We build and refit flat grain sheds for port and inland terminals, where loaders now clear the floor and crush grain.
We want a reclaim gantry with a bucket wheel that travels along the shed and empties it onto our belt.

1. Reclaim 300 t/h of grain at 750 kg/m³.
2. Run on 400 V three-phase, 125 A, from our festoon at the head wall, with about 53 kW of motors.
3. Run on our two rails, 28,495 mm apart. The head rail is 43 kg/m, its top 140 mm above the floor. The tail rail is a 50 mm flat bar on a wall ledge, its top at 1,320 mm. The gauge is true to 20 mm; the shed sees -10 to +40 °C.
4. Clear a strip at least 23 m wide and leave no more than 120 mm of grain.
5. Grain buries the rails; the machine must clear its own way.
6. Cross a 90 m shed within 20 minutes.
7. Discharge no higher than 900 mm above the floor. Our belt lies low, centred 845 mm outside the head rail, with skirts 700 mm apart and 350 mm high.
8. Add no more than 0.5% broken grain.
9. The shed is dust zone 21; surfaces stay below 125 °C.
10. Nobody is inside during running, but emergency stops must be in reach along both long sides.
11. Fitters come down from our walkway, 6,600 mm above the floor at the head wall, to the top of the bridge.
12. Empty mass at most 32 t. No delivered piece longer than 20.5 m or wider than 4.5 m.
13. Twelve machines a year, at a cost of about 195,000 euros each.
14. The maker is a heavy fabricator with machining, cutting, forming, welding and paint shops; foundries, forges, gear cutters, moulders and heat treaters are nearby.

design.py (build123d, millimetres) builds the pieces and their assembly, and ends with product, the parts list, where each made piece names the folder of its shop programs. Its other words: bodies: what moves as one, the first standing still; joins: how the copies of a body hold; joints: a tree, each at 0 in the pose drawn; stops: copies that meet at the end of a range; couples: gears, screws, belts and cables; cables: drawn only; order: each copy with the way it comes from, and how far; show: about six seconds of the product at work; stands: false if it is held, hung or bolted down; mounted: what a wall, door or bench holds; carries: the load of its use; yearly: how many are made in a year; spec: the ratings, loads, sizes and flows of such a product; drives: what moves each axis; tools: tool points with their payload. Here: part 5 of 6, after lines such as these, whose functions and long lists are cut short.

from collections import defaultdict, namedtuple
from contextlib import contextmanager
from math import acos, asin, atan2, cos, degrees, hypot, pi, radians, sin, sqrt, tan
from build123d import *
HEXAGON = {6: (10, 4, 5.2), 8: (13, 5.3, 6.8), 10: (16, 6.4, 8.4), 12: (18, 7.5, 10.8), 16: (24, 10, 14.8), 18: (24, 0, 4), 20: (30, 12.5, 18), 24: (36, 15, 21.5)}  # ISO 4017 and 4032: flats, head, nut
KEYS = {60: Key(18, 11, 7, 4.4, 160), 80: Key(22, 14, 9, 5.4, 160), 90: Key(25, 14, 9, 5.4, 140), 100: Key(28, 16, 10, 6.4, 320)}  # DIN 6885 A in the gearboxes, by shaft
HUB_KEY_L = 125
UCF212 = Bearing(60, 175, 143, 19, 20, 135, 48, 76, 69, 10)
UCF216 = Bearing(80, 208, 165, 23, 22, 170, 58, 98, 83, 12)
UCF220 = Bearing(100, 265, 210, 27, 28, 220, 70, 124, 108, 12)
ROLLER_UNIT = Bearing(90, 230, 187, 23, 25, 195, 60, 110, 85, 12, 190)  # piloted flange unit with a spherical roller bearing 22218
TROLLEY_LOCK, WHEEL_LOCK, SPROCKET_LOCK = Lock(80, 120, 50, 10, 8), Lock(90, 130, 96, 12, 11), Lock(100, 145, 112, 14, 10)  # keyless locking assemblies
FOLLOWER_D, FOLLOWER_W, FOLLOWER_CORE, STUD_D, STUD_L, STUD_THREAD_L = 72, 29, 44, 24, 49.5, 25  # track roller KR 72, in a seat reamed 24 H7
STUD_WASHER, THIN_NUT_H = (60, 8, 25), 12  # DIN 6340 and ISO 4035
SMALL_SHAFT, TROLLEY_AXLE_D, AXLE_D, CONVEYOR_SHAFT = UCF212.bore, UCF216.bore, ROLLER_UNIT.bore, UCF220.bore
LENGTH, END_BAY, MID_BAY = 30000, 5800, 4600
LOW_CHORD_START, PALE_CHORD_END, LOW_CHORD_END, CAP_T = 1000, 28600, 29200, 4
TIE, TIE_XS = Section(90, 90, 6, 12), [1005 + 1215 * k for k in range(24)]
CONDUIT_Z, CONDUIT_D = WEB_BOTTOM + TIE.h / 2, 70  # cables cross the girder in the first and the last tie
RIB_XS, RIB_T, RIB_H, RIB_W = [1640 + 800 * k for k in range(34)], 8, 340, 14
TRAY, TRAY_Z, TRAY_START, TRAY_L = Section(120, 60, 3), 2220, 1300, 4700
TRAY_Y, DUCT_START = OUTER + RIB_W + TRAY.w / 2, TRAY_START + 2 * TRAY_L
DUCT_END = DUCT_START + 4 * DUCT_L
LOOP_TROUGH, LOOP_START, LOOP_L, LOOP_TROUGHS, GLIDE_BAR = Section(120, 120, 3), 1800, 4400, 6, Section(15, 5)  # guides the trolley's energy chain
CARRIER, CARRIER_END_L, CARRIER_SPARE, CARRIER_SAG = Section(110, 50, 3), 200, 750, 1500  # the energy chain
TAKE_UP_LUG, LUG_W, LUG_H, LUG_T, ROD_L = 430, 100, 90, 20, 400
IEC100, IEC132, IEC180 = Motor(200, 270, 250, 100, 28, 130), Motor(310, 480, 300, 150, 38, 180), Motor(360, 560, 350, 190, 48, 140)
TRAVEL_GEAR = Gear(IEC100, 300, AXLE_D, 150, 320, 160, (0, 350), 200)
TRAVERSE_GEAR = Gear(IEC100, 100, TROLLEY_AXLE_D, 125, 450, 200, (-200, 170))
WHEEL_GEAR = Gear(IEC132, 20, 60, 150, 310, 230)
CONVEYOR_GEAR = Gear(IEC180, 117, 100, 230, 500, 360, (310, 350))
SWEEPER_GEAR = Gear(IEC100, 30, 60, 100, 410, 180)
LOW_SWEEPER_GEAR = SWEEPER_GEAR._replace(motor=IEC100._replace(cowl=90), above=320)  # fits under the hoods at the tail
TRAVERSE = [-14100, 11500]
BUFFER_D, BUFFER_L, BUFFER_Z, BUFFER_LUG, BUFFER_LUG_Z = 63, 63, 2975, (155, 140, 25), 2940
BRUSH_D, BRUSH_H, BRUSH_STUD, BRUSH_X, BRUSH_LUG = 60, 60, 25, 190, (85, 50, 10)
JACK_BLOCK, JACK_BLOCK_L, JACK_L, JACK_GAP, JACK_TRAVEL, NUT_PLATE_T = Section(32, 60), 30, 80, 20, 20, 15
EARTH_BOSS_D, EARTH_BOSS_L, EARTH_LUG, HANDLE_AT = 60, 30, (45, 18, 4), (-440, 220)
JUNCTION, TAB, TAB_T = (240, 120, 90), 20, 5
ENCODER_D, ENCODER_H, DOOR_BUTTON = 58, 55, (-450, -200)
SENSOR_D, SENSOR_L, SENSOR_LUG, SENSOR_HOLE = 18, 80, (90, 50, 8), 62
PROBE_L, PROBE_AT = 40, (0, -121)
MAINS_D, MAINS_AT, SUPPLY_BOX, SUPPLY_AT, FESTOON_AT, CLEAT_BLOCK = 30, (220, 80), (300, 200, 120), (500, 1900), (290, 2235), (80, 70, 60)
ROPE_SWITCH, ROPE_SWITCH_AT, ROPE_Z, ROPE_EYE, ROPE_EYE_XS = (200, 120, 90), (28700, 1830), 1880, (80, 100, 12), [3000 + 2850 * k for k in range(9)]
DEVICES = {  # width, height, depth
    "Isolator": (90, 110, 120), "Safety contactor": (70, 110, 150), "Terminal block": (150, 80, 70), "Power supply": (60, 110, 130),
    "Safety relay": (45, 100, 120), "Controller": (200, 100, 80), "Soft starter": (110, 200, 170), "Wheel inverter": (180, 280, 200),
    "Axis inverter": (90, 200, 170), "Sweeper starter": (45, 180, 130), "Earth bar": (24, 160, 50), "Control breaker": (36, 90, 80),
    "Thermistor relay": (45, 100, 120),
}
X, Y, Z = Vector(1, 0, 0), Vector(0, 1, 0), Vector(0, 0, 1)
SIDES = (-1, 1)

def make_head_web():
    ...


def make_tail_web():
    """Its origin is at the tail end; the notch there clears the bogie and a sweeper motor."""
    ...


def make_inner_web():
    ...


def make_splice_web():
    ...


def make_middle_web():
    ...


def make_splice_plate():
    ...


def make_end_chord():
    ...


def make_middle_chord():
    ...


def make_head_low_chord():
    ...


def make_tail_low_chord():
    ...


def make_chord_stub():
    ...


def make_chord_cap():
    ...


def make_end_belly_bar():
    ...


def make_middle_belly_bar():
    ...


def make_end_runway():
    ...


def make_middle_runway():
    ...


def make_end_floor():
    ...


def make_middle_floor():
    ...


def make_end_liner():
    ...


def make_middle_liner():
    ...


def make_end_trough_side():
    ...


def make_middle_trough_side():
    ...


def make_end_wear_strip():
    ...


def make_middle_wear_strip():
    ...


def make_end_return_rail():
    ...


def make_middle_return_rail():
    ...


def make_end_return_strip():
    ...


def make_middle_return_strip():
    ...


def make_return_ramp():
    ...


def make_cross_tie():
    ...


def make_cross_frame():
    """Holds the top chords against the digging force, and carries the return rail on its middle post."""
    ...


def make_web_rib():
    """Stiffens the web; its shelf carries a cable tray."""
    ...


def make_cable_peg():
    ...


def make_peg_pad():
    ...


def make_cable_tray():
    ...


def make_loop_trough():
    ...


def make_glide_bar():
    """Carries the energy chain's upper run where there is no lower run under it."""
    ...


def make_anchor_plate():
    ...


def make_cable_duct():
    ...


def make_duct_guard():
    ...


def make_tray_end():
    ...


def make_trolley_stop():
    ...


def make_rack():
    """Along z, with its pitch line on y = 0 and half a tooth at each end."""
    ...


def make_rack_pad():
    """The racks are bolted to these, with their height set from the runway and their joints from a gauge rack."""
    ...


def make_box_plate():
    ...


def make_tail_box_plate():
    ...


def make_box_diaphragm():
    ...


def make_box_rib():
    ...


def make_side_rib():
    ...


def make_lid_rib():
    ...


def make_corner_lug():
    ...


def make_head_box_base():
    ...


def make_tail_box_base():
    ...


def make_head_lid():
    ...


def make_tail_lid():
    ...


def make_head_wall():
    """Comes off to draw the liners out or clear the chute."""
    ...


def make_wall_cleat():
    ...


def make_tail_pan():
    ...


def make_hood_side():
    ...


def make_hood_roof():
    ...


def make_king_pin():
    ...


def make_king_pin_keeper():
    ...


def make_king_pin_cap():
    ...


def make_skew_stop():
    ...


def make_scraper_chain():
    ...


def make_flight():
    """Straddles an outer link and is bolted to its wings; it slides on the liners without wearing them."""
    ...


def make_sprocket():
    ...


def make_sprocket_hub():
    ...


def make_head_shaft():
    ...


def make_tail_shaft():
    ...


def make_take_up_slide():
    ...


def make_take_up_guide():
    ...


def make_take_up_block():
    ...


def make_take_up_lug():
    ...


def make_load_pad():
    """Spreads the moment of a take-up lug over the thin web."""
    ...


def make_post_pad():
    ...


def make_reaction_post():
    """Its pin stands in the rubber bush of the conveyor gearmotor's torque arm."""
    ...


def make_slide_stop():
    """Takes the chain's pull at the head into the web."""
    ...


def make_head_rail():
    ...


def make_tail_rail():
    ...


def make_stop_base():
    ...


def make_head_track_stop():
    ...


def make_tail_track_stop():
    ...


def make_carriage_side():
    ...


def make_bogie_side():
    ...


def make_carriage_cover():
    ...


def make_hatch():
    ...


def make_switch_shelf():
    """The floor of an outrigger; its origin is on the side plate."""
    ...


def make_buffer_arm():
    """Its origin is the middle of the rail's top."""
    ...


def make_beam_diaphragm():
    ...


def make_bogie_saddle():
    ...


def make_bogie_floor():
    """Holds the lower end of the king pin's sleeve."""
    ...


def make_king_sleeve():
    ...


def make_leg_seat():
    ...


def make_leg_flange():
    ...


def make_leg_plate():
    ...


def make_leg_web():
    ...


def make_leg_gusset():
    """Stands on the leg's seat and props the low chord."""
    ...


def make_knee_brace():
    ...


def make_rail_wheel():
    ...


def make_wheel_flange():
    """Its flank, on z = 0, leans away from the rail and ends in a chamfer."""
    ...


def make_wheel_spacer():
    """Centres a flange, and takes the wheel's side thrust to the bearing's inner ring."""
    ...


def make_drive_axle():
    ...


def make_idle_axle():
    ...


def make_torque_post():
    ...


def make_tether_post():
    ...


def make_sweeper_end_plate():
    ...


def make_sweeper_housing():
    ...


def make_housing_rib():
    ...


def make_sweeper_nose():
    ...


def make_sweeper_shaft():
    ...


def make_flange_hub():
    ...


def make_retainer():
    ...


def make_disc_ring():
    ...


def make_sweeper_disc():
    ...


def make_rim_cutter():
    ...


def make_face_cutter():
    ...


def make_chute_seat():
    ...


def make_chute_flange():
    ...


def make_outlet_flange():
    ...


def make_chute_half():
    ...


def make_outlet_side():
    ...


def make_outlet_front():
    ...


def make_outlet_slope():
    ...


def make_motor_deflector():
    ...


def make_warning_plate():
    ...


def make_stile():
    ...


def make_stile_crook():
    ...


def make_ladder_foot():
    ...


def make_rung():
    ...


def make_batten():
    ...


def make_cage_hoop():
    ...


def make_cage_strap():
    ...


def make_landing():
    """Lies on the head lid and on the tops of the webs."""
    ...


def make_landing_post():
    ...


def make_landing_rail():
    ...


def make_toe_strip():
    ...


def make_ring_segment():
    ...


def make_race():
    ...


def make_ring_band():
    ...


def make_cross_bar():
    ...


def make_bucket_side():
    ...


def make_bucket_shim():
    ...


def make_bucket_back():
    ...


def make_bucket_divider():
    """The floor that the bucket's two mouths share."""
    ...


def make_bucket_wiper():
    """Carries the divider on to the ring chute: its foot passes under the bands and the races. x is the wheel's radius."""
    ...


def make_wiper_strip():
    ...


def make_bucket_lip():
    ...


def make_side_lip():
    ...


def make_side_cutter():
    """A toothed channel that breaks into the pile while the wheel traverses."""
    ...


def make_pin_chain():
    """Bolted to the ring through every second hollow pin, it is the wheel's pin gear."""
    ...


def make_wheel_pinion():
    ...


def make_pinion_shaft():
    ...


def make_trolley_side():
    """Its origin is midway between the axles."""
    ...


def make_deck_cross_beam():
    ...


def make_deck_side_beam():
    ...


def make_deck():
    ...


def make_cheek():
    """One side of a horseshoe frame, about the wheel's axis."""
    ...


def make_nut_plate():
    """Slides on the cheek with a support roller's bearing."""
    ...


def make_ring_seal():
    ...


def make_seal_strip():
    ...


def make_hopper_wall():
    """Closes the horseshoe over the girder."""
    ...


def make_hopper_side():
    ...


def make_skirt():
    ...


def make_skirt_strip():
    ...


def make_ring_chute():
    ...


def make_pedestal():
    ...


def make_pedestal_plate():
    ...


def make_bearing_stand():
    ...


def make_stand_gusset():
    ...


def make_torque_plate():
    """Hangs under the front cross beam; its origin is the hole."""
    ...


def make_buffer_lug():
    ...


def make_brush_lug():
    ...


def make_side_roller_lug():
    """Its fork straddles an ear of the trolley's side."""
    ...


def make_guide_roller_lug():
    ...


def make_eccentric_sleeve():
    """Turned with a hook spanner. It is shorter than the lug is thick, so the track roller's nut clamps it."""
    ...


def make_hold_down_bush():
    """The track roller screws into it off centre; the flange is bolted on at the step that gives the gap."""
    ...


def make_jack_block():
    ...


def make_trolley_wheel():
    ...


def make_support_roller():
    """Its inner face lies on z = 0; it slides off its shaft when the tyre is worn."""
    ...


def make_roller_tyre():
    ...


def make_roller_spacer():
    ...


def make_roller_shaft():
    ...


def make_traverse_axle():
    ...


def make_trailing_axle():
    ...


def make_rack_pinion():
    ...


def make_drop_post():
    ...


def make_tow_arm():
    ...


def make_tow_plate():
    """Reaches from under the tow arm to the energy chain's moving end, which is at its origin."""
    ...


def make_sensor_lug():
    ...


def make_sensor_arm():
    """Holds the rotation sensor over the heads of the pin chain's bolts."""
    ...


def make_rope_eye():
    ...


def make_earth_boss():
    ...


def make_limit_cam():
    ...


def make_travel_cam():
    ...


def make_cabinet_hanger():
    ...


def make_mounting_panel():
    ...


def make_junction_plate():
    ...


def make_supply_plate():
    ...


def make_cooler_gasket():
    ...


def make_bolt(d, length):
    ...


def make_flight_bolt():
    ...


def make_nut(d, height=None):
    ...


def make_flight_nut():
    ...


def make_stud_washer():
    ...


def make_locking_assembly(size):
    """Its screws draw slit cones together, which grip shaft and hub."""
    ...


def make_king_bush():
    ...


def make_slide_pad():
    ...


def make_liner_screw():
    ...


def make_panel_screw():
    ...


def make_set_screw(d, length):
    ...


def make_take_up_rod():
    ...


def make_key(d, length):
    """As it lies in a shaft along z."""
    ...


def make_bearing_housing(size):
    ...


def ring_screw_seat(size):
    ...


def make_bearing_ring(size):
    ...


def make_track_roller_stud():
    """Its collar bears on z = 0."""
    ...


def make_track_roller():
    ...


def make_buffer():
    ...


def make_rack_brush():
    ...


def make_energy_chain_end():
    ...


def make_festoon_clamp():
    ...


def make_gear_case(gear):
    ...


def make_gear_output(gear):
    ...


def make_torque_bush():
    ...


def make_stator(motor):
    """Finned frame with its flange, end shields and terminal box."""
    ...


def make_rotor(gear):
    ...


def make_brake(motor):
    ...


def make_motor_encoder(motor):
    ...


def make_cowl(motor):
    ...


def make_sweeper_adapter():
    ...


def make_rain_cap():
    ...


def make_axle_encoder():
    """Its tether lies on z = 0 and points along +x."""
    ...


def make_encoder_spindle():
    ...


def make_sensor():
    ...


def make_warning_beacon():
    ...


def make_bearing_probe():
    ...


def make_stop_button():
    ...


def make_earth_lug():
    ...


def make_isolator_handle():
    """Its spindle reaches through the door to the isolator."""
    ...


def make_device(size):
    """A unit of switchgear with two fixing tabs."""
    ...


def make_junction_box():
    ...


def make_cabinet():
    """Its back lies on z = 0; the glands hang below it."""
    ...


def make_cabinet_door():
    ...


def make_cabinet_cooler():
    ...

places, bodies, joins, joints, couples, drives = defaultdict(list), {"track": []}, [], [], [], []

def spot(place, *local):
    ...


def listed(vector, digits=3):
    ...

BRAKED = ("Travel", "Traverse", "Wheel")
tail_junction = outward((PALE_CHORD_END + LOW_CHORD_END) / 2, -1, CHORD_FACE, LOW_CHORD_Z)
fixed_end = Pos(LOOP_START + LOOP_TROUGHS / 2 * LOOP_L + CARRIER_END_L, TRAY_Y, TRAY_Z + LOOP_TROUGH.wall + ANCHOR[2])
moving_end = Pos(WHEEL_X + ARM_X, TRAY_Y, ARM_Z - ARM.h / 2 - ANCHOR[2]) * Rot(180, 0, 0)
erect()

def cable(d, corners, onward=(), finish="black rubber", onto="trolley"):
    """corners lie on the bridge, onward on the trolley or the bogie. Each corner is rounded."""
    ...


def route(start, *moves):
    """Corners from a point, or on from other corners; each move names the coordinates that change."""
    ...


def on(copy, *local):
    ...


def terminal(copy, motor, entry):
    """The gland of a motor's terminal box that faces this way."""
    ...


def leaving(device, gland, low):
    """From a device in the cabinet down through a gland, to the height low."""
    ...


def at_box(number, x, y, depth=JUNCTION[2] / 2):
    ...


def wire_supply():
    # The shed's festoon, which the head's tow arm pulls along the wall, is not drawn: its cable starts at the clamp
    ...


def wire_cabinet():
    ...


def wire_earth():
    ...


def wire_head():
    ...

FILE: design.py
def wire_tail():
    for k, (device, gland) in zip((-1.5, -0.5, 0.5, 1.5), (("Axis inverter-2", 7), ("Sweeper starter-1", 10), ("Sweeper starter-2", 11), ("Controller-1", 14))):
        end, apart = at_box(3, -JUNCTION[0] / 2, 26 * k), 11 * k
        out = leaving(device, gland, 1080 + apart)
        cable(14, route(
            out, dict(x=1540 + apart, y=680 + apart), dict(z=CONDUIT_Z + apart), dict(x=TIE_XS[0] + apart, y=600 + apart), dict(y=-TRAY_Y + 1.5 * apart),
            dict(x=930, z=1900), dict(z=2150), dict(x=1140), dict(x=1230, z=TRAY_Z + 15), dict(x=DUCT_END + 40), dict(x=DUCT_END + 70, y=-760, z=TRAY_Z + 50),
            dict(x=PALE_CHORD_END, y=end.Y, z=end.Z), dict(x=end.X),
        ))

    def across(lane, layer=0):
        return route(at_box(3, TIE_XS[-1] - tail_junction.position.X + 16 * lane, -JUNCTION[1] / 2, JUNCTION[2] / 2 - layer), dict(z=CONDUIT_Z + layer), dict(y=760))

    def onward(lane, x):
        return route(at_box(3, JUNCTION[0] / 2, -20 * lane), dict(x=x), dict(y=-560, z=1850))

    def to_bogie(d, corners, last=2):
        cable(d, corners[:-last], corners[-last:], onto="bogie")

    def round_the_end(lane):
        return route(at_box(3, JUNCTION[0] / 2, 20 + 15 * lane), dict(x=29500), dict(x=29530, z=1930 + 15 * lane), dict(y=-360), dict(x=LENGTH + 200 + 15 * lane))

    end = terminal("Travel motor stator-2", IEC100, -Y)
    to_bogie(14, route(onward(1, 29450), dict(y=-200, z=end.Z + 200), dict(x=end.X, y=0, z=end.Z), dict(y=end.Y)))
    end = on("Axle encoder-2", 0, 0, ENCODER_H)
    to_bogie(6, route(onward(2, end.X - 80), dict(z=1650), dict(y=end.Y, z=end.Z), dict(x=end.X)))
    for k, s in enumerate(SIDES):
        end = terminal(f"Low sweeper motor stator-{k + 1}", IEC100, -Z) - Y * s * 20
        way = route(across(1), dict(x=29560, z=1900)) if s > 0 else route(at_box(3, JUNCTION[0] / 2, 0), dict(x=29400), dict(x=29560, z=1900))
        to_bogie(12, route(way, dict(y=end.Y), dict(x=end.X), dict(z=end.Z)))
        end = on(f"Limit switch-{k + 3}", 0, 0, SENSOR_L)
        to_bogie(5, route(round_the_end(k), dict(x=end.X, y=end.Y, z=1750), dict(z=end.Z)))
        switch = f"Pull-cord switch-{k + 1}"
        end = on(switch, s * ROPE_SWITCH[0] / 2, ROPE_Z - ROPE_SWITCH_AT[1], SENSOR_HOLE - RIB_T)
        cable(5, [Vector(ROPE_EYE_XS[0], end.Y, end.Z), end], finish="red plastic")
        end = on(switch, -s * ROPE_SWITCH[0] / 2, -30 * s, ROPE_SWITCH[2] / 2)
        way = route(across(-1, 16), dict(x=end.X + 60, y=end.Y, z=end.Z)) if s > 0 else route(at_box(3, -20, -JUNCTION[1] / 2), dict(z=end.Z), dict(y=end.Y))
        cable(6, route(way, dict(x=end.X)))
    end = on("Skew sensor-1", 0, 0, SENSOR_L)
    cable(5, route(round_the_end(2), dict(y=end.Y, z=end.Z), dict(x=end.X)))
    for lane, end in ((-1, on("Axle encoder-3", 0, 0, ENCODER_H)), (0, on("Bearing probe-4", 0, 0, PROBE_L))):
        cable(6, route(across(lane), dict(x=end.X, z=end.Z), dict(y=end.Y)))
    end = on("Bearing probe-3", 0, 0, PROBE_L)
    cable(5, route(at_box(3, 70, JUNCTION[1] / 2), dict(x=end.X, z=end.Z), dict(y=end.Y)))


def wire_trolley():
    fixed, tow = (spot(end, 0, 0, CARRIER.h / 2) for end in (fixed_end, moving_end))
    bend = tow.X + TRAVERSE[1] / 2 + CARRIER_SPARE  # the bend rolls half as far as the trolley runs
    gliding = TRAY_Z + LOOP_TROUGH.wall + 1.5 * CARRIER.h

    def loop(lane):
        """The energy chain's way: its corners on the bridge, and those on the trolley."""
        lower = route(fixed + Vector(CARRIER_END_L / 2, lane), dict(x=bend), dict(z=tow.Z), dict(x=bend - CARRIER_SPARE), dict(x=bend - CARRIER_SAG, z=gliding))
        return lower, route((tow.X + CARRIER_SAG, tow.Y + lane, gliding), dict(x=tow.X + 2 * CARRIER_END_L, z=tow.Z), dict(x=tow.X + CARRIER_END_L / 2))

    for s in SIDES:
        cable(GLIDE_BAR.w, *loop(s * (CARRIER.w - GLIDE_BAR.w) / 2), "black plastic")
    for k, (device, gland, d) in zip((-1, 0, 1), (("Wheel inverter-1", 2, 22), ("Axis inverter-1", 5, 14), ("Controller-1", 16, 14))):
        end, (lower, upper) = at_box(2, JUNCTION[0] / 2, 30 * k, 65), loop(25 * k)
        out = route(leaving(device, gland, 1165 + 25 * k), dict(x=1450, y=780 + 25 * k), dict(z=fixed.Z), dict(y=lower[0].Y))
        cable(d, out + lower[1:], route(upper[:-1], dict(x=tow.X - 240 + 25 * k), dict(y=860 - 25 * k), dict(z=2860 - 25 * k), dict(x=tow.X + 30), dict(y=end.Y, z=end.Z), dict(x=end.X)))

    def from_top(x, z):
        return route(at_box(2, x, JUNCTION[1] / 2, 70), dict(z=z))

    for k in (0, 1):
        end, way = terminal(f"Wheel motor stator-{k + 1}", IEC132, -Z) + Y * 40, from_top(90 - 25 * k, 3290 + 20 * k)
        cable(18, [], route(way, *([dict(x=end.X, y=end.Y)] if k else [dict(x=end.X), dict(y=end.Y)]), dict(z=end.Z)))
    end, way = terminal("Traverse motor stator-1", IEC100, -Z), from_top(40, 3400)
    cable(14, [], route(way, dict(y=400), dict(z=3250), dict(x=end.X, y=end.Y + 20), dict(z=end.Z)))
    end, way = on("Warning beacon-1", 0, 0, -20), from_top(20, 3260)
    cable(5, [], route(way, dict(x=end.X), dict(y=end.Y), dict(z=end.Z)))
    for k in (0, 1):
        end, way = on(f"Limit switch-{k + 5}", 0, 0, SENSOR_L), from_top(-30 - 20 * k, 3400)
        cable(5, [], route(way, dict(y=-880), dict(z=3300), dict(x=end.X), dict(z=end.Z), dict(y=end.Y)))
    end = on("Pile sensor-1", 0, 0, SENSOR_L)
    cable(5, [], route(at_box(2, 80, -JUNCTION[1] / 2, 70), dict(z=end.Z), dict(x=end.X, y=880), dict(y=end.Y)))
    end = on("Axle encoder-4", 0, 0, ENCODER_H)
    cable(6, [], route(at_box(2, -60, -JUNCTION[1] / 2, 70), dict(z=3000), dict(y=900), dict(x=end.X, z=end.Z), dict(y=end.Y)))
    cable(5, [], [*route(at_box(2, -80, -JUNCTION[1] / 2, 70), dict(z=2800), dict(y=1000)), on("Rotation sensor-1", 0, 0, 2 * SENSOR_L), on("Rotation sensor-1", 0, 0, SENSOR_L)])


wire_supply()
wire_cabinet()
wire_earth()
wire_head()
wire_tail()
wire_trolley()


def copies(name, piece):
    return [Part(piece.wrapped.Moved(place.wrapped)) for place in places[name]]


if __name__ == "__main__":
    assembly = Compound(children=[
        *copies("Head rail", make_head_rail()),  # Head rail
        *copies("Tail rail", make_tail_rail()),  # Tail rail
        *copies("Stop base", make_stop_base()),  # Stop base
        *copies("Head track stop", make_head_track_stop()),  # Head track stop
        *copies("Limit cam", make_limit_cam()),  # Limit cam
        *copies("Travel cam", make_travel_cam()),  # Travel cam
        *copies("Tail track stop", make_tail_track_stop()),  # Tail track stop
        *copies("Carriage side", make_carriage_side()),  # Carriage side
        *copies("Beam diaphragm", make_beam_diaphragm()),  # Beam diaphragm
        *copies("Carriage cover", make_carriage_cover()),  # Carriage cover
        *copies("Leg seat", make_leg_seat()),  # Leg seat
        *copies("Sweeper end plate", make_sweeper_end_plate()),  # Sweeper end plate
        *copies("Sweeper housing", make_sweeper_housing()),  # Sweeper housing
        *copies("Housing rib", make_housing_rib()),  # Housing rib
        *copies("Sweeper nose", make_sweeper_nose()),  # Sweeper nose
        *copies("Switch shelf", make_switch_shelf()),  # Switch shelf
        *copies("Buffer arm", make_buffer_arm()),  # Buffer arm
        *copies("Torque post", make_torque_post()),  # Torque post
        *copies("Tether post", make_tether_post()),  # Tether post
        *copies("Sweeper gear case", make_gear_case(SWEEPER_GEAR)),  # Sweeper gear case
        *copies("Sweeper gear output", make_gear_output(SWEEPER_GEAR)),  # Sweeper gear output
        *copies("Sweeper motor rotor", make_rotor(SWEEPER_GEAR)),  # Sweeper motor rotor
        *copies("Sweeper motor stator", make_stator(SWEEPER_GEAR.motor)),  # Sweeper motor stator
        *copies("Sweeper motor cowl", make_rain_cap()),  # Sweeper motor cowl
        *copies("Sweeper adapter", make_sweeper_adapter()),  # Sweeper adapter
        *copies("Bolt M12x30", make_bolt(12, 30)),  # Bolt M12x30
        *copies("Sweeper shaft", make_sweeper_shaft()),  # Sweeper shaft
        *copies("Key 18x11x160", make_key(60, 160)),  # Key 18x11x160
        *copies("Bearing 212 housing", make_bearing_housing(UCF212)),  # Bearing 212 housing
        *copies("Bearing 212 inner ring", make_bearing_ring(UCF212)),  # Bearing 212 inner ring
        *copies("Set screw M10x10", make_set_screw(10, 10)),  # Set screw M10x10
        *copies("Bolt M16x40", make_bolt(16, 40)),  # Bolt M16x40
        *copies("Key 18x11x125", make_key(60, 125)),  # Key 18x11x125
        *copies("Flange hub", make_flange_hub()),  # Flange hub
        *copies("Set screw M12x20", make_set_screw(12, 20)),  # Set screw M12x20
        *copies("Retainer", make_retainer()),  # Retainer
        *copies("Bolt M16x35", make_bolt(16, 35)),  # Bolt M16x35
        *copies("Sweeper disc", make_sweeper_disc()),  # Sweeper disc
        *copies("Rim cutter", make_rim_cutter()),  # Rim cutter
        *copies("Face cutter", make_face_cutter()),  # Face cutter
        *copies("Disc ring", make_disc_ring()),  # Disc ring
        *copies("Bolt M12x40", make_bolt(12, 40)),  # Bolt M12x40
        *copies("Idle axle", make_idle_axle()),  # Idle axle
        *copies("Rail wheel", make_rail_wheel()),  # Rail wheel
        *copies("Locking assembly 90x130", make_locking_assembly(WHEEL_LOCK)),  # Locking assembly 90x130
        *copies("Wheel spacer", make_wheel_spacer()),  # Wheel spacer
        *copies("Wheel flange", make_wheel_flange()),  # Wheel flange
        *copies("Bolt M16x180", make_bolt(16, 180)),  # Bolt M16x180
        *copies("Nut M16", make_nut(16)),  # Nut M16
        *copies("Bearing 22218 housing", make_bearing_housing(ROLLER_UNIT)),  # Bearing 22218 housing
        *copies("Bearing 22218 inner ring", make_bearing_ring(ROLLER_UNIT)),  # Bearing 22218 inner ring
        *copies("Set screw M12x12", make_set_screw(12, 12)),  # Set screw M12x12
        *copies("Bolt M20x45", make_bolt(20, 45)),  # Bolt M20x45
        *copies("Axle encoder", make_axle_encoder()),  # Axle encoder
        *copies("Axle encoder spindle", make_encoder_spindle()),  # Axle encoder spindle
        *copies("Bolt M8x20", make_bolt(8, 20)),  # Bolt M8x20
        *copies("Drive axle", make_drive_axle()),  # Drive axle
        *copies("Key 25x14x140", make_key(90, 140)),  # Key 25x14x140
        *copies("Travel gear case", make_gear_case(TRAVEL_GEAR)),  # Travel gear case
        *copies("Travel gear output", make_gear_output(TRAVEL_GEAR)),  # Travel gear output
        *copies("Travel motor rotor", make_rotor(TRAVEL_GEAR)),  # Travel motor rotor
        *copies("Travel motor stator", make_stator(TRAVEL_GEAR.motor)),  # Travel motor stator
        *copies("Travel motor cowl", make_cowl(TRAVEL_GEAR.motor)),  # Travel motor cowl
        *copies("Travel motor brake", make_brake(TRAVEL_GEAR.motor)),  # Travel motor brake
        *copies("Travel motor encoder", make_motor_encoder(TRAVEL_GEAR.motor)),  # Travel motor encoder
        *copies("Bolt M20x50", make_bolt(20, 50)),  # Bolt M20x50
        *copies("Buffer", make_buffer()),  # Buffer
        *copies("Limit switch", make_sensor()),  # Limit switch
        *copies("Sensor nut", make_nut(SENSOR_D)),  # Sensor nut
        *copies("Hatch", make_hatch()),  # Hatch
        *copies("Bolt M6x16", make_bolt(6, 16)),  # Bolt M6x16
        *copies("Leg flange", make_leg_flange()),  # Leg flange
        *copies("Leg web", make_leg_web()),  # Leg web
        *copies("Leg plate", make_leg_plate()),  # Leg plate
        *copies("Junction plate", make_junction_plate()),  # Junction plate
        *copies("Junction box", make_junction_box()),  # Junction box
        *copies("Panel screw", make_panel_screw()),  # Panel screw
        *copies("Stop button", make_stop_button()),  # Stop button
        *copies("Bolt M20x40", make_bolt(20, 40)),  # Bolt M20x40
        *copies("Bogie side", make_bogie_side()),  # Bogie side
        *copies("Bogie floor", make_bogie_floor()),  # Bogie floor
        *copies("King sleeve", make_king_sleeve()),  # King sleeve
        *copies("Bogie saddle", make_bogie_saddle()),  # Bogie saddle
        *copies("King bush", make_king_bush()),  # King bush
        *copies("Slide pad", make_slide_pad()),  # Slide pad
        *copies("Liner screw", make_liner_screw()),  # Liner screw
        *copies("Low sweeper gear case", make_gear_case(LOW_SWEEPER_GEAR)),  # Low sweeper gear case
        *copies("Low sweeper gear output", make_gear_output(LOW_SWEEPER_GEAR)),  # Low sweeper gear output
        *copies("Low sweeper motor rotor", make_rotor(LOW_SWEEPER_GEAR)),  # Low sweeper motor rotor
        *copies("Low sweeper motor stator", make_stator(LOW_SWEEPER_GEAR.motor)),  # Low sweeper motor stator
        *copies("Low sweeper motor cowl", make_cowl(LOW_SWEEPER_GEAR.motor)),  # Low sweeper motor cowl
        *copies("Head web", make_head_web()),  # Head web
        *copies("Inner web", make_inner_web()),  # Inner web
        *copies("End floor", make_end_floor()),  # End floor
        *copies("Cross tie", make_cross_tie()),  # Cross tie
        *copies("End chord", make_end_chord()),  # End chord
        *copies("Head low chord", make_head_low_chord()),  # Head low chord
        *copies("End belly bar", make_end_belly_bar()),  # End belly bar
        *copies("End runway", make_end_runway()),  # End runway
        *copies("Web rib", make_web_rib()),  # Web rib
        *copies("Peg pad", make_peg_pad()),  # Peg pad
        *copies("Cable peg", make_cable_peg()),  # Cable peg
        *copies("Cross frame", make_cross_frame()),  # Cross frame
        *copies("End return rail", make_end_return_rail()),  # End return rail
        *copies("End trough side", make_end_trough_side()),  # End trough side
        *copies("End wear strip", make_end_wear_strip()),  # End wear strip
        *copies("Box plate", make_box_plate()),  # Box plate
        *copies("Box diaphragm", make_box_diaphragm()),  # Box diaphragm
        *copies("Head box base", make_head_box_base()),  # Head box base
        *copies("Head lid", make_head_lid()),  # Head lid
        *copies("Box rib", make_box_rib()),  # Box rib
        *copies("Chute seat", make_chute_seat()),  # Chute seat
        *copies("Leg gusset", make_leg_gusset()),  # Leg gusset
        *copies("Side rib", make_side_rib()),  # Side rib
        *copies("Take-up slide", make_take_up_slide()),  # Take-up slide
        *copies("Take-up block", make_take_up_block()),  # Take-up block
        *copies("Take-up guide", make_take_up_guide()),  # Take-up guide
        *copies("Load pad", make_load_pad()),  # Load pad
        *copies("Take-up lug", make_take_up_lug()),  # Take-up lug
        *copies("Slide stop", make_slide_stop()),  # Slide stop
        *copies("Wall cleat", make_wall_cleat()),  # Wall cleat
        *copies("Chord cap", make_chord_cap()),  # Chord cap
        *copies("Post pad", make_post_pad()),  # Post pad
        *copies("Reaction post", make_reaction_post()),  # Reaction post
        *copies("Supply plate", make_supply_plate()),  # Supply plate
        *copies("Tow arm", make_tow_arm()),  # Tow arm
        *copies("Anchor plate", make_anchor_plate()),  # Anchor plate
        *copies("Earth boss", make_earth_boss()),  # Earth boss
        *copies("Cabinet hanger", make_cabinet_hanger()),  # Cabinet hanger
        *copies("Splice web", make_splice_web()),  # Splice web
        *copies("Middle floor", make_middle_floor()),  # Middle floor
        *copies("Middle chord", make_middle_chord()),  # Middle chord
        *copies("Middle belly bar", make_middle_belly_bar()),  # Middle belly bar
        *copies("Middle runway", make_middle_runway()),  # Middle runway
        *copies("Middle return rail", make_middle_return_rail()),  # Middle return rail
        *copies("Middle trough side", make_middle_trough_side()),  # Middle trough side
        *copies("Middle wear strip", make_middle_wear_strip()),  # Middle wear strip
        *copies("Middle web", make_middle_web()),  # Middle web
        *copies("Tail web", make_tail_web()),  # Tail web
        *copies("Tail low chord", make_tail_low_chord()),  # Tail low chord
        *copies("Tail pan", make_tail_pan()),  # Tail pan
        *copies("Tail box plate", make_tail_box_plate()),  # Tail box plate
        *copies("Tail box base", make_tail_box_base()),  # Tail box base
        *copies("Tail lid", make_tail_lid()),  # Tail lid
        *copies("Lid rib", make_lid_rib()),  # Lid rib
        *copies("Corner lug", make_corner_lug()),  # Corner lug
        *copies("Skew stop", make_skew_stop()),  # Skew stop
        *copies("Sensor lug", make_sensor_lug()),  # Sensor lug
        *copies("Chord stub", make_chord_stub()),  # Chord stub
        *copies("Splice plate", make_splice_plate()),  # Splice plate
        *copies("Bolt M20x30", make_bolt(20, 30)),  # Bolt M20x30
        *copies("Rack pad", make_rack_pad()),  # Rack pad
        *copies("Rack", make_rack()),  # Rack
        *copies("Bolt M16x65", make_bolt(16, 65)),  # Bolt M16x65
        *copies("Return ramp", make_return_ramp()),  # Return ramp
        *copies("End return strip", make_end_return_strip()),  # End return strip
        *copies("Middle return strip", make_middle_return_strip()),  # Middle return strip
        *copies("Rope eye", make_rope_eye()),  # Rope eye
        *copies("Trolley stop", make_trolley_stop()),  # Trolley stop
        *copies("Cable tray", make_cable_tray()),  # Cable tray
        *copies("Loop trough", make_loop_trough()),  # Loop trough
        *copies("Glide bar", make_glide_bar()),  # Glide bar
        *copies("Cable duct", make_cable_duct()),  # Cable duct
        *copies("Duct guard", make_duct_guard()),  # Duct guard
        *copies("Tray end", make_tray_end()),  # Tray end
        *copies("End liner", make_end_liner()),  # End liner
        *copies("Middle liner", make_middle_liner()),  # Middle liner
        *copies("Sprocket hub", make_sprocket_hub()),  # Sprocket hub
        *copies("Sprocket", make_sprocket()),  # Sprocket
        *copies("Bolt M16x55", make_bolt(16, 55)),  # Bolt M16x55
        *copies("Locking assembly 100x145", make_locking_assembly(SPROCKET_LOCK)),  # Locking assembly 100x145
        *copies("Head shaft", make_head_shaft()),  # Head shaft
        *copies("Bearing 220 housing", make_bearing_housing(UCF220)),  # Bearing 220 housing
        *copies("Bearing 220 inner ring", make_bearing_ring(UCF220)),  # Bearing 220 inner ring
        *copies("Bolt M24x55", make_bolt(24, 55)),  # Bolt M24x55
        *copies("Bearing probe", make_bearing_probe()),  # Bearing probe
        *copies("Nut M24", make_nut(24)),  # Nut M24
        *copies("Take-up rod", make_take_up_rod()),  # Take-up rod
        *copies("Key 28x16x320", make_key(100, 320)),  # Key 28x16x320
        *copies("Conveyor gear case", make_gear_case(CONVEYOR_GEAR)),  # Conveyor gear case
        *copies("Conveyor gear output", make_gear_output(CONVEYOR_GEAR)),  # Conveyor gear output
        *copies("Conveyor motor rotor", make_rotor(CONVEYOR_GEAR)),  # Conveyor motor rotor
        *copies("Conveyor motor stator", make_stator(CONVEYOR_GEAR.motor)),  # Conveyor motor stator
        *copies("Conveyor motor cowl", make_cowl(CONVEYOR_GEAR.motor)),  # Conveyor motor cowl
        *copies("Conveyor torque bush", make_torque_bush()),  # Conveyor torque bush
        *copies("Tail shaft", make_tail_shaft()),  # Tail shaft
        *copies("Scraper chain", make_scraper_chain()),  # Scraper chain
        *copies("Flight", make_flight()),  # Flight
        *copies("Flight bolt", make_flight_bolt()),  # Flight bolt
        *copies("Flight nut", make_flight_nut()),  # Flight nut
        *copies("Head wall", make_head_wall()),  # Head wall
        *copies("Hood side", make_hood_side()),  # Hood side
        *copies("Hood roof", make_hood_roof()),  # Hood roof
        *copies("Trolley side", make_trolley_side()),  # Trolley side
        *copies("Hopper wall", make_hopper_wall()),  # Hopper wall
        *copies("Cheek", make_cheek()),  # Cheek
        *copies("Hopper side", make_hopper_side()),  # Hopper side
        *copies("Jack block", make_jack_block()),  # Jack block
        *copies("Guide roller lug", make_guide_roller_lug()),  # Guide roller lug
        *copies("Ring chute", make_ring_chute()),  # Ring chute
        *copies("Deck cross beam", make_deck_cross_beam()),  # Deck cross beam
        *copies("Torque plate", make_torque_plate()),  # Torque plate
        *copies("Deck side beam", make_deck_side_beam()),  # Deck side beam
        *copies("Drop post", make_drop_post()),  # Drop post
        *copies("Buffer lug", make_buffer_lug()),  # Buffer lug
        *copies("Side roller lug", make_side_roller_lug()),  # Side roller lug
        *copies("Brush lug", make_brush_lug()),  # Brush lug
        *copies("Deck", make_deck()),  # Deck
        *copies("Pedestal", make_pedestal()),  # Pedestal
        *copies("Pedestal plate", make_pedestal_plate()),  # Pedestal plate
        *copies("Bearing stand", make_bearing_stand()),  # Bearing stand
        *copies("Stand gusset", make_stand_gusset()),  # Stand gusset
        *copies("Skirt", make_skirt()),  # Skirt
        *copies("Skirt strip", make_skirt_strip()),  # Skirt strip
        *copies("Bolt M6x20", make_bolt(6, 20)),  # Bolt M6x20
        *copies("Ring seal", make_ring_seal()),  # Ring seal
        *copies("Seal strip", make_seal_strip()),  # Seal strip
        *copies("Nut plate", make_nut_plate()),  # Nut plate
        *copies("Roller shaft", make_roller_shaft()),  # Roller shaft
        *copies("Roller spacer", make_roller_spacer()),  # Roller spacer
        *copies("Support roller", make_support_roller()),  # Support roller
        *copies("Roller tyre", make_roller_tyre()),  # Roller tyre
        *copies("Jack screw", make_bolt(16, JACK_L)),  # Jack screw
        *copies("Traverse axle", make_traverse_axle()),  # Traverse axle
        *copies("Key 22x14x160", make_key(80, 160)),  # Key 22x14x160
        *copies("Traverse gear case", make_gear_case(TRAVERSE_GEAR)),  # Traverse gear case
        *copies("Traverse gear output", make_gear_output(TRAVERSE_GEAR)),  # Traverse gear output
        *copies("Traverse motor rotor", make_rotor(TRAVERSE_GEAR)),  # Traverse motor rotor
        *copies("Traverse motor stator", make_stator(TRAVERSE_GEAR.motor)),  # Traverse motor stator
        *copies("Traverse motor cowl", make_cowl(TRAVERSE_GEAR.motor)),  # Traverse motor cowl
        *copies("Traverse motor brake", make_brake(TRAVERSE_GEAR.motor)),  # Traverse motor brake
        *copies("Traverse motor encoder", make_motor_encoder(TRAVERSE_GEAR.motor)),  # Traverse motor encoder
        *copies("Trolley wheel", make_trolley_wheel()),  # Trolley wheel
        *copies("Locking assembly 80x120", make_locking_assembly(TROLLEY_LOCK)),  # Locking assembly 80x120
        *copies("Rack pinion", make_rack_pinion()),  # Rack pinion
        *copies("Bearing 216 housing", make_bearing_housing(UCF216)),  # Bearing 216 housing
        *copies("Bearing 216 inner ring", make_bearing_ring(UCF216)),  # Bearing 216 inner ring
        *copies("Trailing axle", make_trailing_axle()),  # Trailing axle
        *copies("Wheel gear case", make_gear_case(WHEEL_GEAR)),  # Wheel gear case
        *copies("Wheel gear output", make_gear_output(WHEEL_GEAR)),  # Wheel gear output
        *copies("Wheel motor rotor", make_rotor(WHEEL_GEAR)),  # Wheel motor rotor
        *copies("Wheel motor stator", make_stator(WHEEL_GEAR.motor)),  # Wheel motor stator
        *copies("Wheel motor cowl", make_cowl(WHEEL_GEAR.motor)),  # Wheel motor cowl
        *copies("Wheel motor brake", make_brake(WHEEL_GEAR.motor)),  # Wheel motor brake
        *copies("Wheel motor encoder", make_motor_encoder(WHEEL_GEAR.motor)),  # Wheel motor encoder
        *copies("Pinion shaft", make_pinion_shaft()),  # Pinion shaft
        *copies("Wheel pinion", make_wheel_pinion()),  # Wheel pinion
        *copies("Eccentric sleeve", make_eccentric_sleeve()),  # Eccentric sleeve
        *copies("Track roller stud", make_track_roller_stud()),  # Track roller stud
        *copies("Track roller", make_track_roller()),  # Track roller
        *copies("Stud washer", make_stud_washer()),  # Stud washer
        *copies("Nut M24x1.5", make_nut(24, THIN_NUT_H)),  # Nut M24x1.5
        *copies("Rack brush", make_rack_brush()),  # Rack brush
        *copies("Nut M12", make_nut(12)),  # Nut M12
        *copies("Pile sensor", make_sensor()),  # Pile sensor
        *copies("Warning beacon", make_warning_beacon()),  # Warning beacon
        *copies("Earth lug", make_earth_lug()),  # Earth lug
        *copies("Hold-down bush", make_hold_down_bush()),  # Hold-down bush
        *copies("Ring band", make_ring_band()),  # Ring band
        *copies("Race", make_race()),  # Race
        *copies("Ring segment", make_ring_segment()),  # Ring segment
        *copies("Cross bar", make_cross_bar()),  # Cross bar
        *copies("Bucket back", make_bucket_back()),  # Bucket back
        *copies("Bucket divider", make_bucket_divider()),  # Bucket divider
        *copies("Bucket side", make_bucket_side()),  # Bucket side
        *copies("Bucket shim", make_bucket_shim()),  # Bucket shim
        *copies("Side lip", make_side_lip()),  # Side lip
        *copies("Side cutter", make_side_cutter()),  # Side cutter
        *copies("Bucket lip", make_bucket_lip()),  # Bucket lip
        *copies("Bolt M12x20", make_bolt(12, 20)),  # Bolt M12x20
        *copies("Bolt M16x30", make_bolt(16, 30)),  # Bolt M16x30
        *copies("Bucket wiper", make_bucket_wiper()),  # Bucket wiper
        *copies("Wiper strip", make_wiper_strip()),  # Wiper strip
        *copies("Pin chain", make_pin_chain()),  # Pin chain
        *copies("Bolt M12x90", make_bolt(12, 90)),  # Bolt M12x90
        *copies("Sensor arm", make_sensor_arm()),  # Sensor arm
        *copies("Rotation sensor", make_sensor()),  # Rotation sensor
        *copies("Tow plate", make_tow_plate()),  # Tow plate
        *copies("Energy chain end", make_energy_chain_end()),  # Energy chain end
        *copies("Bolt M8x10", make_bolt(8, 10)),  # Bolt M8x10
        *copies("King pin", make_king_pin()),  # King pin
        *copies("King pin cap", make_king_pin_cap()),  # King pin cap
        *copies("King pin keeper", make_king_pin_keeper()),  # King pin keeper
        *copies("Bolt M16x45", make_bolt(16, 45)),  # Bolt M16x45
        *copies("Skew sensor", make_sensor()),  # Skew sensor
        *copies("Knee brace", make_knee_brace()),  # Knee brace
        *copies("Chute flange", make_chute_flange()),  # Chute flange
        *copies("Chute half", make_chute_half()),  # Chute half
        *copies("Warning plate", make_warning_plate()),  # Warning plate
        *copies("Bolt M10x20", make_bolt(10, 20)),  # Bolt M10x20
        *copies("Outlet flange", make_outlet_flange()),  # Outlet flange
        *copies("Outlet side", make_outlet_side()),  # Outlet side
        *copies("Outlet front", make_outlet_front()),  # Outlet front
        *copies("Outlet slope", make_outlet_slope()),  # Outlet slope
        *copies("Motor deflector", make_motor_deflector()),  # Motor deflector
        *copies("Level sensor", make_sensor()),  # Level sensor
        *copies("Ladder foot", make_ladder_foot()),  # Ladder foot
        *copies("Stile", make_stile()),  # Stile
        *copies("Stile crook", make_stile_crook()),  # Stile crook
        *copies("Batten", make_batten()),  # Batten
        *copies("Rung", make_rung()),  # Rung
        *copies("Cage hoop", make_cage_hoop()),  # Cage hoop
        *copies("Cage strap", make_cage_strap()),  # Cage strap
        *copies("Landing", make_landing()),  # Landing
        *copies("Landing post", make_landing_post()),  # Landing post
        *copies("Toe strip", make_toe_strip()),  # Toe strip
        *copies("Landing rail", make_landing_rail()),  # Landing rail
        *copies("Cabinet", make_cabinet()),  # Cabinet
        *copies("Mounting panel", make_mounting_panel()),  # Mounting panel
        *copies("Isolator", make_device(DEVICES["Isolator"])),  # Isolator
        *copies("Safety contactor", make_device(DEVICES["Safety contactor"])),  # Safety contactor
        *copies("Terminal block", make_device(DEVICES["Terminal block"])),  # Terminal block
        *copies("Control breaker", make_device(DEVICES["Control breaker"])),  # Control breaker
        *copies("Power supply", make_device(DEVICES["Power supply"])),  # Power supply
        *copies("Safety relay", make_device(DEVICES["Safety relay"])),  # Safety relay
        *copies("Thermistor relay", make_device(DEVICES["Thermistor relay"])),  # Thermistor relay
        *copies("Controller", make_device(DEVICES["Controller"])),  # Controller
        *copies("Wheel inverter", make_device(DEVICES["Wheel inverter"])),  # Wheel inverter

        *copies("Axis inverter", make_device(DEVICES["Axis inverter"])),  # Axis inverter
        *copies("Sweeper starter", make_device(DEVICES["Sweeper starter"])),  # Sweeper starter
        *copies("Soft starter", make_device(DEVICES["Soft starter"])),  # Soft starter
        *copies("Earth bar", make_device(DEVICES["Earth bar"])),  # Earth bar
        *copies("Bolt M12x25", make_bolt(12, 25)),  # Bolt M12x25
        *copies("Supply inlet", make_device(SUPPLY_BOX)),  # Supply inlet
        *copies("Festoon clamp", make_festoon_clamp()),  # Festoon clamp
        *copies("Bolt M8x12", make_bolt(8, 12)),  # Bolt M8x12
        *copies("Cabinet door", make_cabinet_door()),  # Cabinet door
        *copies("Cooler gasket", make_cooler_gasket()),  # Cooler gasket
        *copies("Cabinet cooler", make_cabinet_cooler()),  # Cabinet cooler
        *copies("Bolt M8x25", make_bolt(8, 25)),  # Bolt M8x25
        *copies("Nut M8", make_nut(8)),  # Nut M8
        *copies("Isolator handle", make_isolator_handle()),  # Isolator handle
        *copies("Pull-cord switch", make_device(ROPE_SWITCH)),  # Pull-cord switch
    ])

S355, S235, WEAR, C45, ALLOY = "structural steel S355", "mild steel S235", "wear steel 450 HB", "steel C45", "alloy steel 42CrMo4"
TEAL, PALE, ORANGE, BROWN = "#0a9688 paint", "#b8b8cc paint", "#c05a14 paint", "#7a4220 paint"
GREY, BLACK, WHITE, BRIGHT, ZINC = "#8a8a8a paint", "#18181a paint", "#ececf4 paint", "steel", "zinc steel"


def made(material, finish, *names):
    return {name: {"folder": name.lower().replace(" ", "_").replace("-", "_"), "material": material, "finish": finish} for name in names}


def bought(what, finish, kg, material="steel", *threads):
    return {"bought": what, "finish": finish, "material": material, "grams": round(kg * 1000), **({"threads": threads} if threads else {})}


def thread(male, d, pitch, z0, z1, at=(0, 0)):
    return {"male": male, "d": d, "pitch": pitch, "from": [*at, z0], "to": [*at, z1]}


def gearmotor_parts(kind, what, kg, case, motor, cowl):
    """The parts of one bought gearmotor, which share its catalogue mass."""
    shares = {"gear case": (case, 0.42), "gear output": (BRIGHT, 0.2), "motor stator": (motor, 0.26), "motor rotor": (BRIGHT, 0.11), "motor cowl": (cowl, 0.01)}
    if kind in BRAKED:
        shares |= {"gear case": (case, 0.36), "motor brake": (GREY, 0.055), "motor encoder": (BLACK, 0.005)}
    if kind == "Sweeper":
        shares |= {"gear case": (case, 0.34), "adapter": (motor, 0.08)}
    if kind == "Conveyor":
        shares |= {"gear case": (case, 0.417), "torque bush": (BLACK, 0.003)}
    what += f"; keyed hollow shaft with clamp ring; PTC thermistors; all IP66, {DUST}"
    return {f"{kind} {part}": bought(what, finish, kg * share) for part, (finish, share) in shares.items()}


def bearing_parts(kind, size, pitch, kg):
    unit = f"piloted flange unit with spherical roller bearing {kind}, C0 375 kN" if size.pilot_d else f"flange bearing unit UCF {kind}"
    what, seat = f"sealed {unit}, bore {size.bore}", ring_screw_seat(size)
    tapped = {"male": False, "d": size.screw, "pitch": pitch, "from": listed(seat.position), "to": listed(spot(seat, 0, 0, (size.bore - size.ring_d) / 2))}
    probe = [thread(False, 8, 1.25, 0, UCF220.flange, PROBE_AT)] * (kind == 220)
    return {f"Bearing {kind} housing": bought(what, BLACK if probe else TEAL, kg * 0.8, "cast iron", *probe), f"Bearing {kind} inner ring": bought(what, BRIGHT, kg * 0.2, "steel", tapped)}


def at_work(conveying, digging, travel, traverse, seconds):
    sweepers = {drive["joint"]: 144 * digging for drive in drives if drive["joint"].endswith("sweeper")}
    return {"move": {"conveyor": 70 * conveying, "wheel": 35 * digging, "travel": travel, "traverse": traverse, **sweepers}, "seconds": seconds, "steady": True}


DUST = "Ex tb IIIC T125 C"  # the shed is a zone 21 of grain dust
TRACK_ROLLER, AXLE_ENCODER = "stud type track roller bearing KR 72 PP", f"absolute multiturn encoder 58 mm with tether, 24 V, {DUST}"
ENCLOSURE = f"steel enclosure 1200 x 800 x 300, IP66, {DUST}, with door, glands and earth stud"
SENSOR_THREAD = thread(True, SENSOR_D, 1, 0, SENSOR_L)

product = {
    "name": "Grain shed reclaim gantry with bucket wheel",
    "yearly": 12,
    "pieces": {
        **made(S355, TEAL, "Head web", "Tail web", "Inner web", "Splice web", "Middle web", "Splice plate", "End chord", "Head low chord", "Chord stub", "Chord cap",
               "End belly bar", "Middle belly bar", "End floor", "Middle floor", "End trough side", "Middle trough side", "End wear strip",
               "Middle wear strip", "End return rail", "Middle return rail", "Cross tie", "Cross frame", "Web rib", "Peg pad", "Tray end",
               "Trolley stop", "Box plate", "Tail box plate", "Wall cleat", "Load pad", "Slide stop", "Earth boss", "Box diaphragm",
               "Box rib", "Head box base", "Tail box base", "Head lid", "Tail lid", "Head wall", "Take-up slide", "Take-up guide",
               "Take-up block", "Take-up lug", "Carriage side", "Bogie side", "Carriage cover", "Beam diaphragm", "Bogie saddle",
               "Leg seat", "Leg flange", "Leg plate", "Leg web", "Torque post", "Tether post", "Sweeper end plate", "Sweeper housing",
               "Sweeper nose", "Ring segment", "Race", "Ring band", "Cross bar", "Bucket back", "Bucket divider", "Trolley side",
               "Deck cross beam", "Deck side beam", "Deck", "Cheek", "Hopper wall", "Ring chute", "Pedestal", "Pedestal plate",
               "Bearing stand", "Stand gusset", "Torque plate", "Buffer lug", "Side roller lug", "Guide roller lug", "Jack block",
               "Drop post", "Sensor lug", "Limit cam", "Travel cam", "Cabinet hanger", "Junction plate", "Supply plate", "Anchor plate", "Tow plate",
               "Rack pad", "Side rib", "Lid rib", "Corner lug", "Skew stop", "Post pad", "Reaction post", "Leg gusset", "Housing rib",
               "Switch shelf", "Buffer arm", "Bogie floor", "King sleeve", "Nut plate", "Brush lug", "Sensor arm"),
        **made(S235, TEAL, "Cable duct", "Duct guard", "Tail pan", "Hood side", "Hood roof", "Knee brace", "Chute seat", "Chute flange", "Outlet flange", "Chute half",
               "Outlet side", "Outlet front", "Outlet slope", "Warning plate", "Stile", "Stile crook", "Ladder foot", "Rung", "Batten",
               "Cage hoop", "Cage strap", "Hopper side", "Cable tray", "Loop trough", "Glide bar", "Hatch", "Rope eye", "Seal strip",
               "Landing", "Landing post", "Landing rail", "Toe strip", "Motor deflector"),
        **made(S355, PALE, "Middle chord", "Tail low chord"),
        **made(S355, GREY, "End runway", "Middle runway", "Bucket side"),
        **made(S355, WHITE, "Cable peg"),
        **made(S355, BLACK, "Tow arm", "Stop base", "Head track stop", "Tail track stop"),
        **made("acetal (POM) ESD", "black plastic", "Flight"),  # ESD: static-dissipative grades, earthed through their bolts and screws
        **made(S355, ORANGE, "Disc ring", "Retainer"),
        **made(S355, BROWN, "King pin", "King pin cap", "King pin keeper"),
        **made(S235, ZINC, "Bucket shim", "Skirt strip", "Wiper strip", "Mounting panel"),
        **made(WEAR, ORANGE, "Sprocket", "Wheel pinion", "Sweeper disc", "Rim cutter", "Face cutter", "Bucket lip", "Side lip", "Side cutter"),
        **made(WEAR, GREY, "Wheel flange", "End return strip", "Middle return strip", "Return ramp"),
        **made(C45, BRIGHT, "Rack"),
        **made(C45, TEAL, "Flange hub", "Hold-down bush", "Support roller", "Eccentric sleeve", "Wheel spacer", "Roller spacer"),
        **made(ALLOY, TEAL, "Sprocket hub"),
        **made(ALLOY, BRIGHT, "Rail wheel", "Rack pinion", "Trolley wheel", "Head shaft", "Tail shaft", "Drive axle", "Idle axle", "Sweeper shaft", "Pinion shaft",
               "Roller shaft", "Traverse axle", "Trailing axle"),
        **made("HDPE ESD", "black plastic", "End liner", "Middle liner"),
        **made("rubber NBR", "black rubber", "Skirt", "Bucket wiper", "Ring seal", "Cooler gasket"),
        **{name: {"bought": f"ISO4017 {name.split()[1]} with thread lock"} for name in places if name.startswith("Bolt")},
        **{name: {"bought": "ISO4032 " + name.split()[1]} for name in places if name.startswith("Nut M")},
        "Nut M24x1.5": {"bought": "ISO4035 M24x1.5 with thread lock"},
        "Stud washer": bought("heavy washer DIN 6340 for M24", ZINC, 0.15),
        "Flight bolt": bought("hexagon flange bolt DIN 6921 M10 x 40", ZINC, 0.04, "steel", thread(True, 10, 1.5, -14, -40)),
        "Flight nut": {"bought": "ISO7040 M10"},
        "Jack screw": {"bought": f"ISO4017 M16x{JACK_L}"},
        "Liner screw": {"bought": "ISO10642 M6x16 with thread lock"},
        **{name: {"bought": f"ISO4026 {name.split()[2]} with thread lock"} for name in places if name.startswith("Set screw")},
        "Sensor nut": bought("lock nut M18 x 1", ZINC, 0.006, "stainless steel", thread(False, SENSOR_D, 1, 0, HEXAGON[SENSOR_D][2])),
        "Panel screw": {"bought": "ISO4762 M5x10 with nylon patch"},  # DIN 267-28: a liquid locker would crack the switchgear's cases
        "Take-up rod": {"bought": f"ROD M24x{ROD_L}"},
        **{f"Key {k.w}x{k.h}x{n}": bought(f"parallel key DIN 6885 A {k.w} x {k.h} x {n}", BRIGHT, k.w * k.h * n * 7.5e-6, ALLOY) for k, n in [(KEYS[SMALL_SHAFT], HUB_KEY_L), *((k, k.length) for k in KEYS.values())]},
        **{f"Locking assembly {k.bore}x{k.d}": bought(f"self-centring keyless shaft clamp {k.bore} x {k.d} x {k.length}, {torque} kN m", BRIGHT, kg) for k, torque, kg in ((TROLLEY_LOCK, 5, 2.4), (WHEEL_LOCK, 18, 5), (SPROCKET_LOCK, 28, 7.5))},
        **bearing_parts(212, UCF212, 1.5, 4.2), **bearing_parts(216, UCF216, 1.75, 7.8), **bearing_parts(220, UCF220, 1.75, 15), **bearing_parts(22218, ROLLER_UNIT, 1.75, 19),
        **gearmotor_parts("Travel", "three-phase motor 400 V 2.2 kW 1440 rpm with parallel-shaft helical gearbox 300:1, encoder, and brake 8400 N m at the output", 130, TEAL, BLACK, BLACK),
        **gearmotor_parts("Traverse", "three-phase motor 400 V 3 kW 1440 rpm with bevel-helical gearbox 100:1, encoder, and brake 4000 N m at the output", 120, BLACK, BLACK, TEAL),
        **gearmotor_parts("Wheel", "three-phase motor 400 V 9.2 kW 1440 rpm with bevel-helical gearbox 20:1, encoder, and brake 2000 N m at the output", 190, TEAL, BLACK, GREY),
        **gearmotor_parts("Conveyor", "three-phase motor 400 V 18.5 kW 1440 rpm with bevel-helical gearbox 117:1, torque limiter set to 24 kN m, and rubber-bushed torque arm", 600, TEAL, BLACK, GREY),
        **gearmotor_parts("Sweeper", "three-phase motor 400 V 2.2 kW 1440 rpm with bevel-helical gearbox 30:1, rain cap and IEC adapter", 75, BLACK, WHITE, WHITE),
        **gearmotor_parts("Low sweeper", "three-phase motor 400 V 2.2 kW 1440 rpm with bevel-helical gearbox 30:1", 70, BLACK, WHITE, WHITE),
        "Head rail": bought("rail 43 kg/m, 3.05 m", "blackened steel", 135),
        "Tail rail": bought("flat crane rail 50 x 50, 4.65 m", "blackened steel", 91),
        "Scraper chain": bought("conveyor roller chain ISO 1977 M224, pitch 160, 368 links, with drilled wings on every fourth", "#8a4418 paint", 900),
        "Pin chain": bought("hollow-pin bush chain ISO 1977 MC112, pitch 100, 120 links", BROWN, 100),
        "Track roller stud": bought(TRACK_ROLLER, BRIGHT, 0.4, "steel", thread(True, STUD_D, 1.5, STUD_THREAD_L - STUD_L, -STUD_L)),
        "Track roller": bought(TRACK_ROLLER, BRIGHT, 0.6),
        "Roller tyre": bought("press-on tyre 300 x 110 / 240, Vulkollan cast on a steel band, 32 kN at 6 km/h", "#b8742c plastic", 8),
        "King bush": bought("self-lubricating wrapped bronze bush ISO 3547, 100 x 105 x 60", "bronze", 0.4, "phosphor bronze"),
        "Slide pad": bought("self-lubricating bronze slide plate 300 x 100 x 10", "bronze", 2.4, "phosphor bronze"),
        "Rack brush": bought("brass wire brush 60 mm with M12 stud", "brass", 0.3, "brass", thread(True, 12, 1.75, 0, BRUSH_STUD)),
        "Energy chain end": bought("antistatic gliding energy chain 110 x 50, R 150, 14.5 m: end bracket with strain relief", "black plastic", 0.45, "PA6-GF30"),
        "Festoon clamp": bought("festoon end clamp for a 30 mm cable", ZINC, 1, "aluminium"),
        "Buffer": bought("crane buffer 63 x 63 with M12 stud", "black rubber", 0.3, "rubber NR", thread(True, 12, 1.75, 0, -BUFFER_LUG[2])),
        "Axle encoder": bought(AXLE_ENCODER, BLACK, 0.5, "aluminium"),
        "Axle encoder spindle": bought(AXLE_ENCODER, BRIGHT, 0.1, "steel", thread(True, 10, 1.5, 0, -15)),
        "Limit switch": bought(f"inductive limit switch M18, range 12 mm, 24 V, {DUST}", ZINC, 0.08, "stainless steel", SENSOR_THREAD),
        "Rotation sensor": bought(f"inductive speed sensor M18, range 12 mm, 24 V, {DUST}", ZINC, 0.08, "stainless steel", SENSOR_THREAD),
        "Skew sensor": bought(f"analogue inductive sensor M18, range 12 mm, 24 V, {DUST}", ZINC, 0.08, "stainless steel", SENSOR_THREAD),
        "Pull-cord switch": bought(f"latching pull-cord emergency stop switch for 30 m of rope, two channels, 24 V, {DUST}", TEAL, 1.5, "aluminium"),
        "Level sensor": bought("capacitive level switch M18, 24 V, Ex ta IIIC T125 C", ZINC, 0.08, "stainless steel", SENSOR_THREAD),
        "Pile sensor": bought(f"ultrasonic distance sensor M18, 24 V, {DUST}", ZINC, 0.08, "stainless steel", SENSOR_THREAD),
        "Warning beacon": bought(f"LED warning beacon 24 V 4 W, {DUST}", "#b0282e plastic", 0.5, "PC", thread(True, SENSOR_D, 1, 0, -20)),
        "Bearing probe": bought(f"PT100 temperature probe M8, trips at 60 C, {DUST}", ZINC, 0.04, "stainless steel", thread(True, 8, 1.25, 0, -20)),
        "Supply inlet": bought(f"mains inlet terminal box 300 x 200 x 120 with glands, 400 V 160 A, IP66, {DUST}", TEAL, 5, "aluminium"),
        "Stop button": bought(f"emergency stop button 22 mm, two channels, 24 V, {DUST}", "red plastic", 0.1, "PC", thread(True, 22, 1.5, 0, -30)),
        "Junction box": bought(f"junction box 240 x 120 x 90 with terminals and glands, 690 V 63 A, IP66, {DUST}", TEAL, 2, "aluminium", thread(False, 22, 1.5, JUNCTION[2], JUNCTION[2] - 40)),
        "Cabinet": bought(ENCLOSURE, GREY, 35),
        "Cabinet door": bought(ENCLOSURE, GREY, 18, "steel", *(thread(False, 22, 1.5, 0, TAB_T, p) for p in (DOOR_BUTTON, HANDLE_AT))),
        "Cabinet cooler": bought(f"dust-tight enclosure cooling unit with fans, 400 V 2 A, {DUST}", GREY, 40),  # takes out 1.5 kW; the switchgear loses 1 kW
        "Isolator": bought("main switch and circuit breaker 400 V 125 A", "grey plastic", 1.5, "PC V0"),
        "Isolator handle": bought("lockable door handle for the main switch, with spindle", "red plastic", 0.3, "PA6", thread(True, 22, 1.5, 0, -15)),
        "Earth bar": bought("earth terminal bar, 160 A", "brass", 0.5, "brass"),
        "Earth lug": bought("earth cable lug M8, 35 mm2", "copper", 0.03, "copper"),
        "Safety contactor": bought("contactor 400 V 150 A, coil 24 V", "grey plastic", 1.8, "PC V0"),
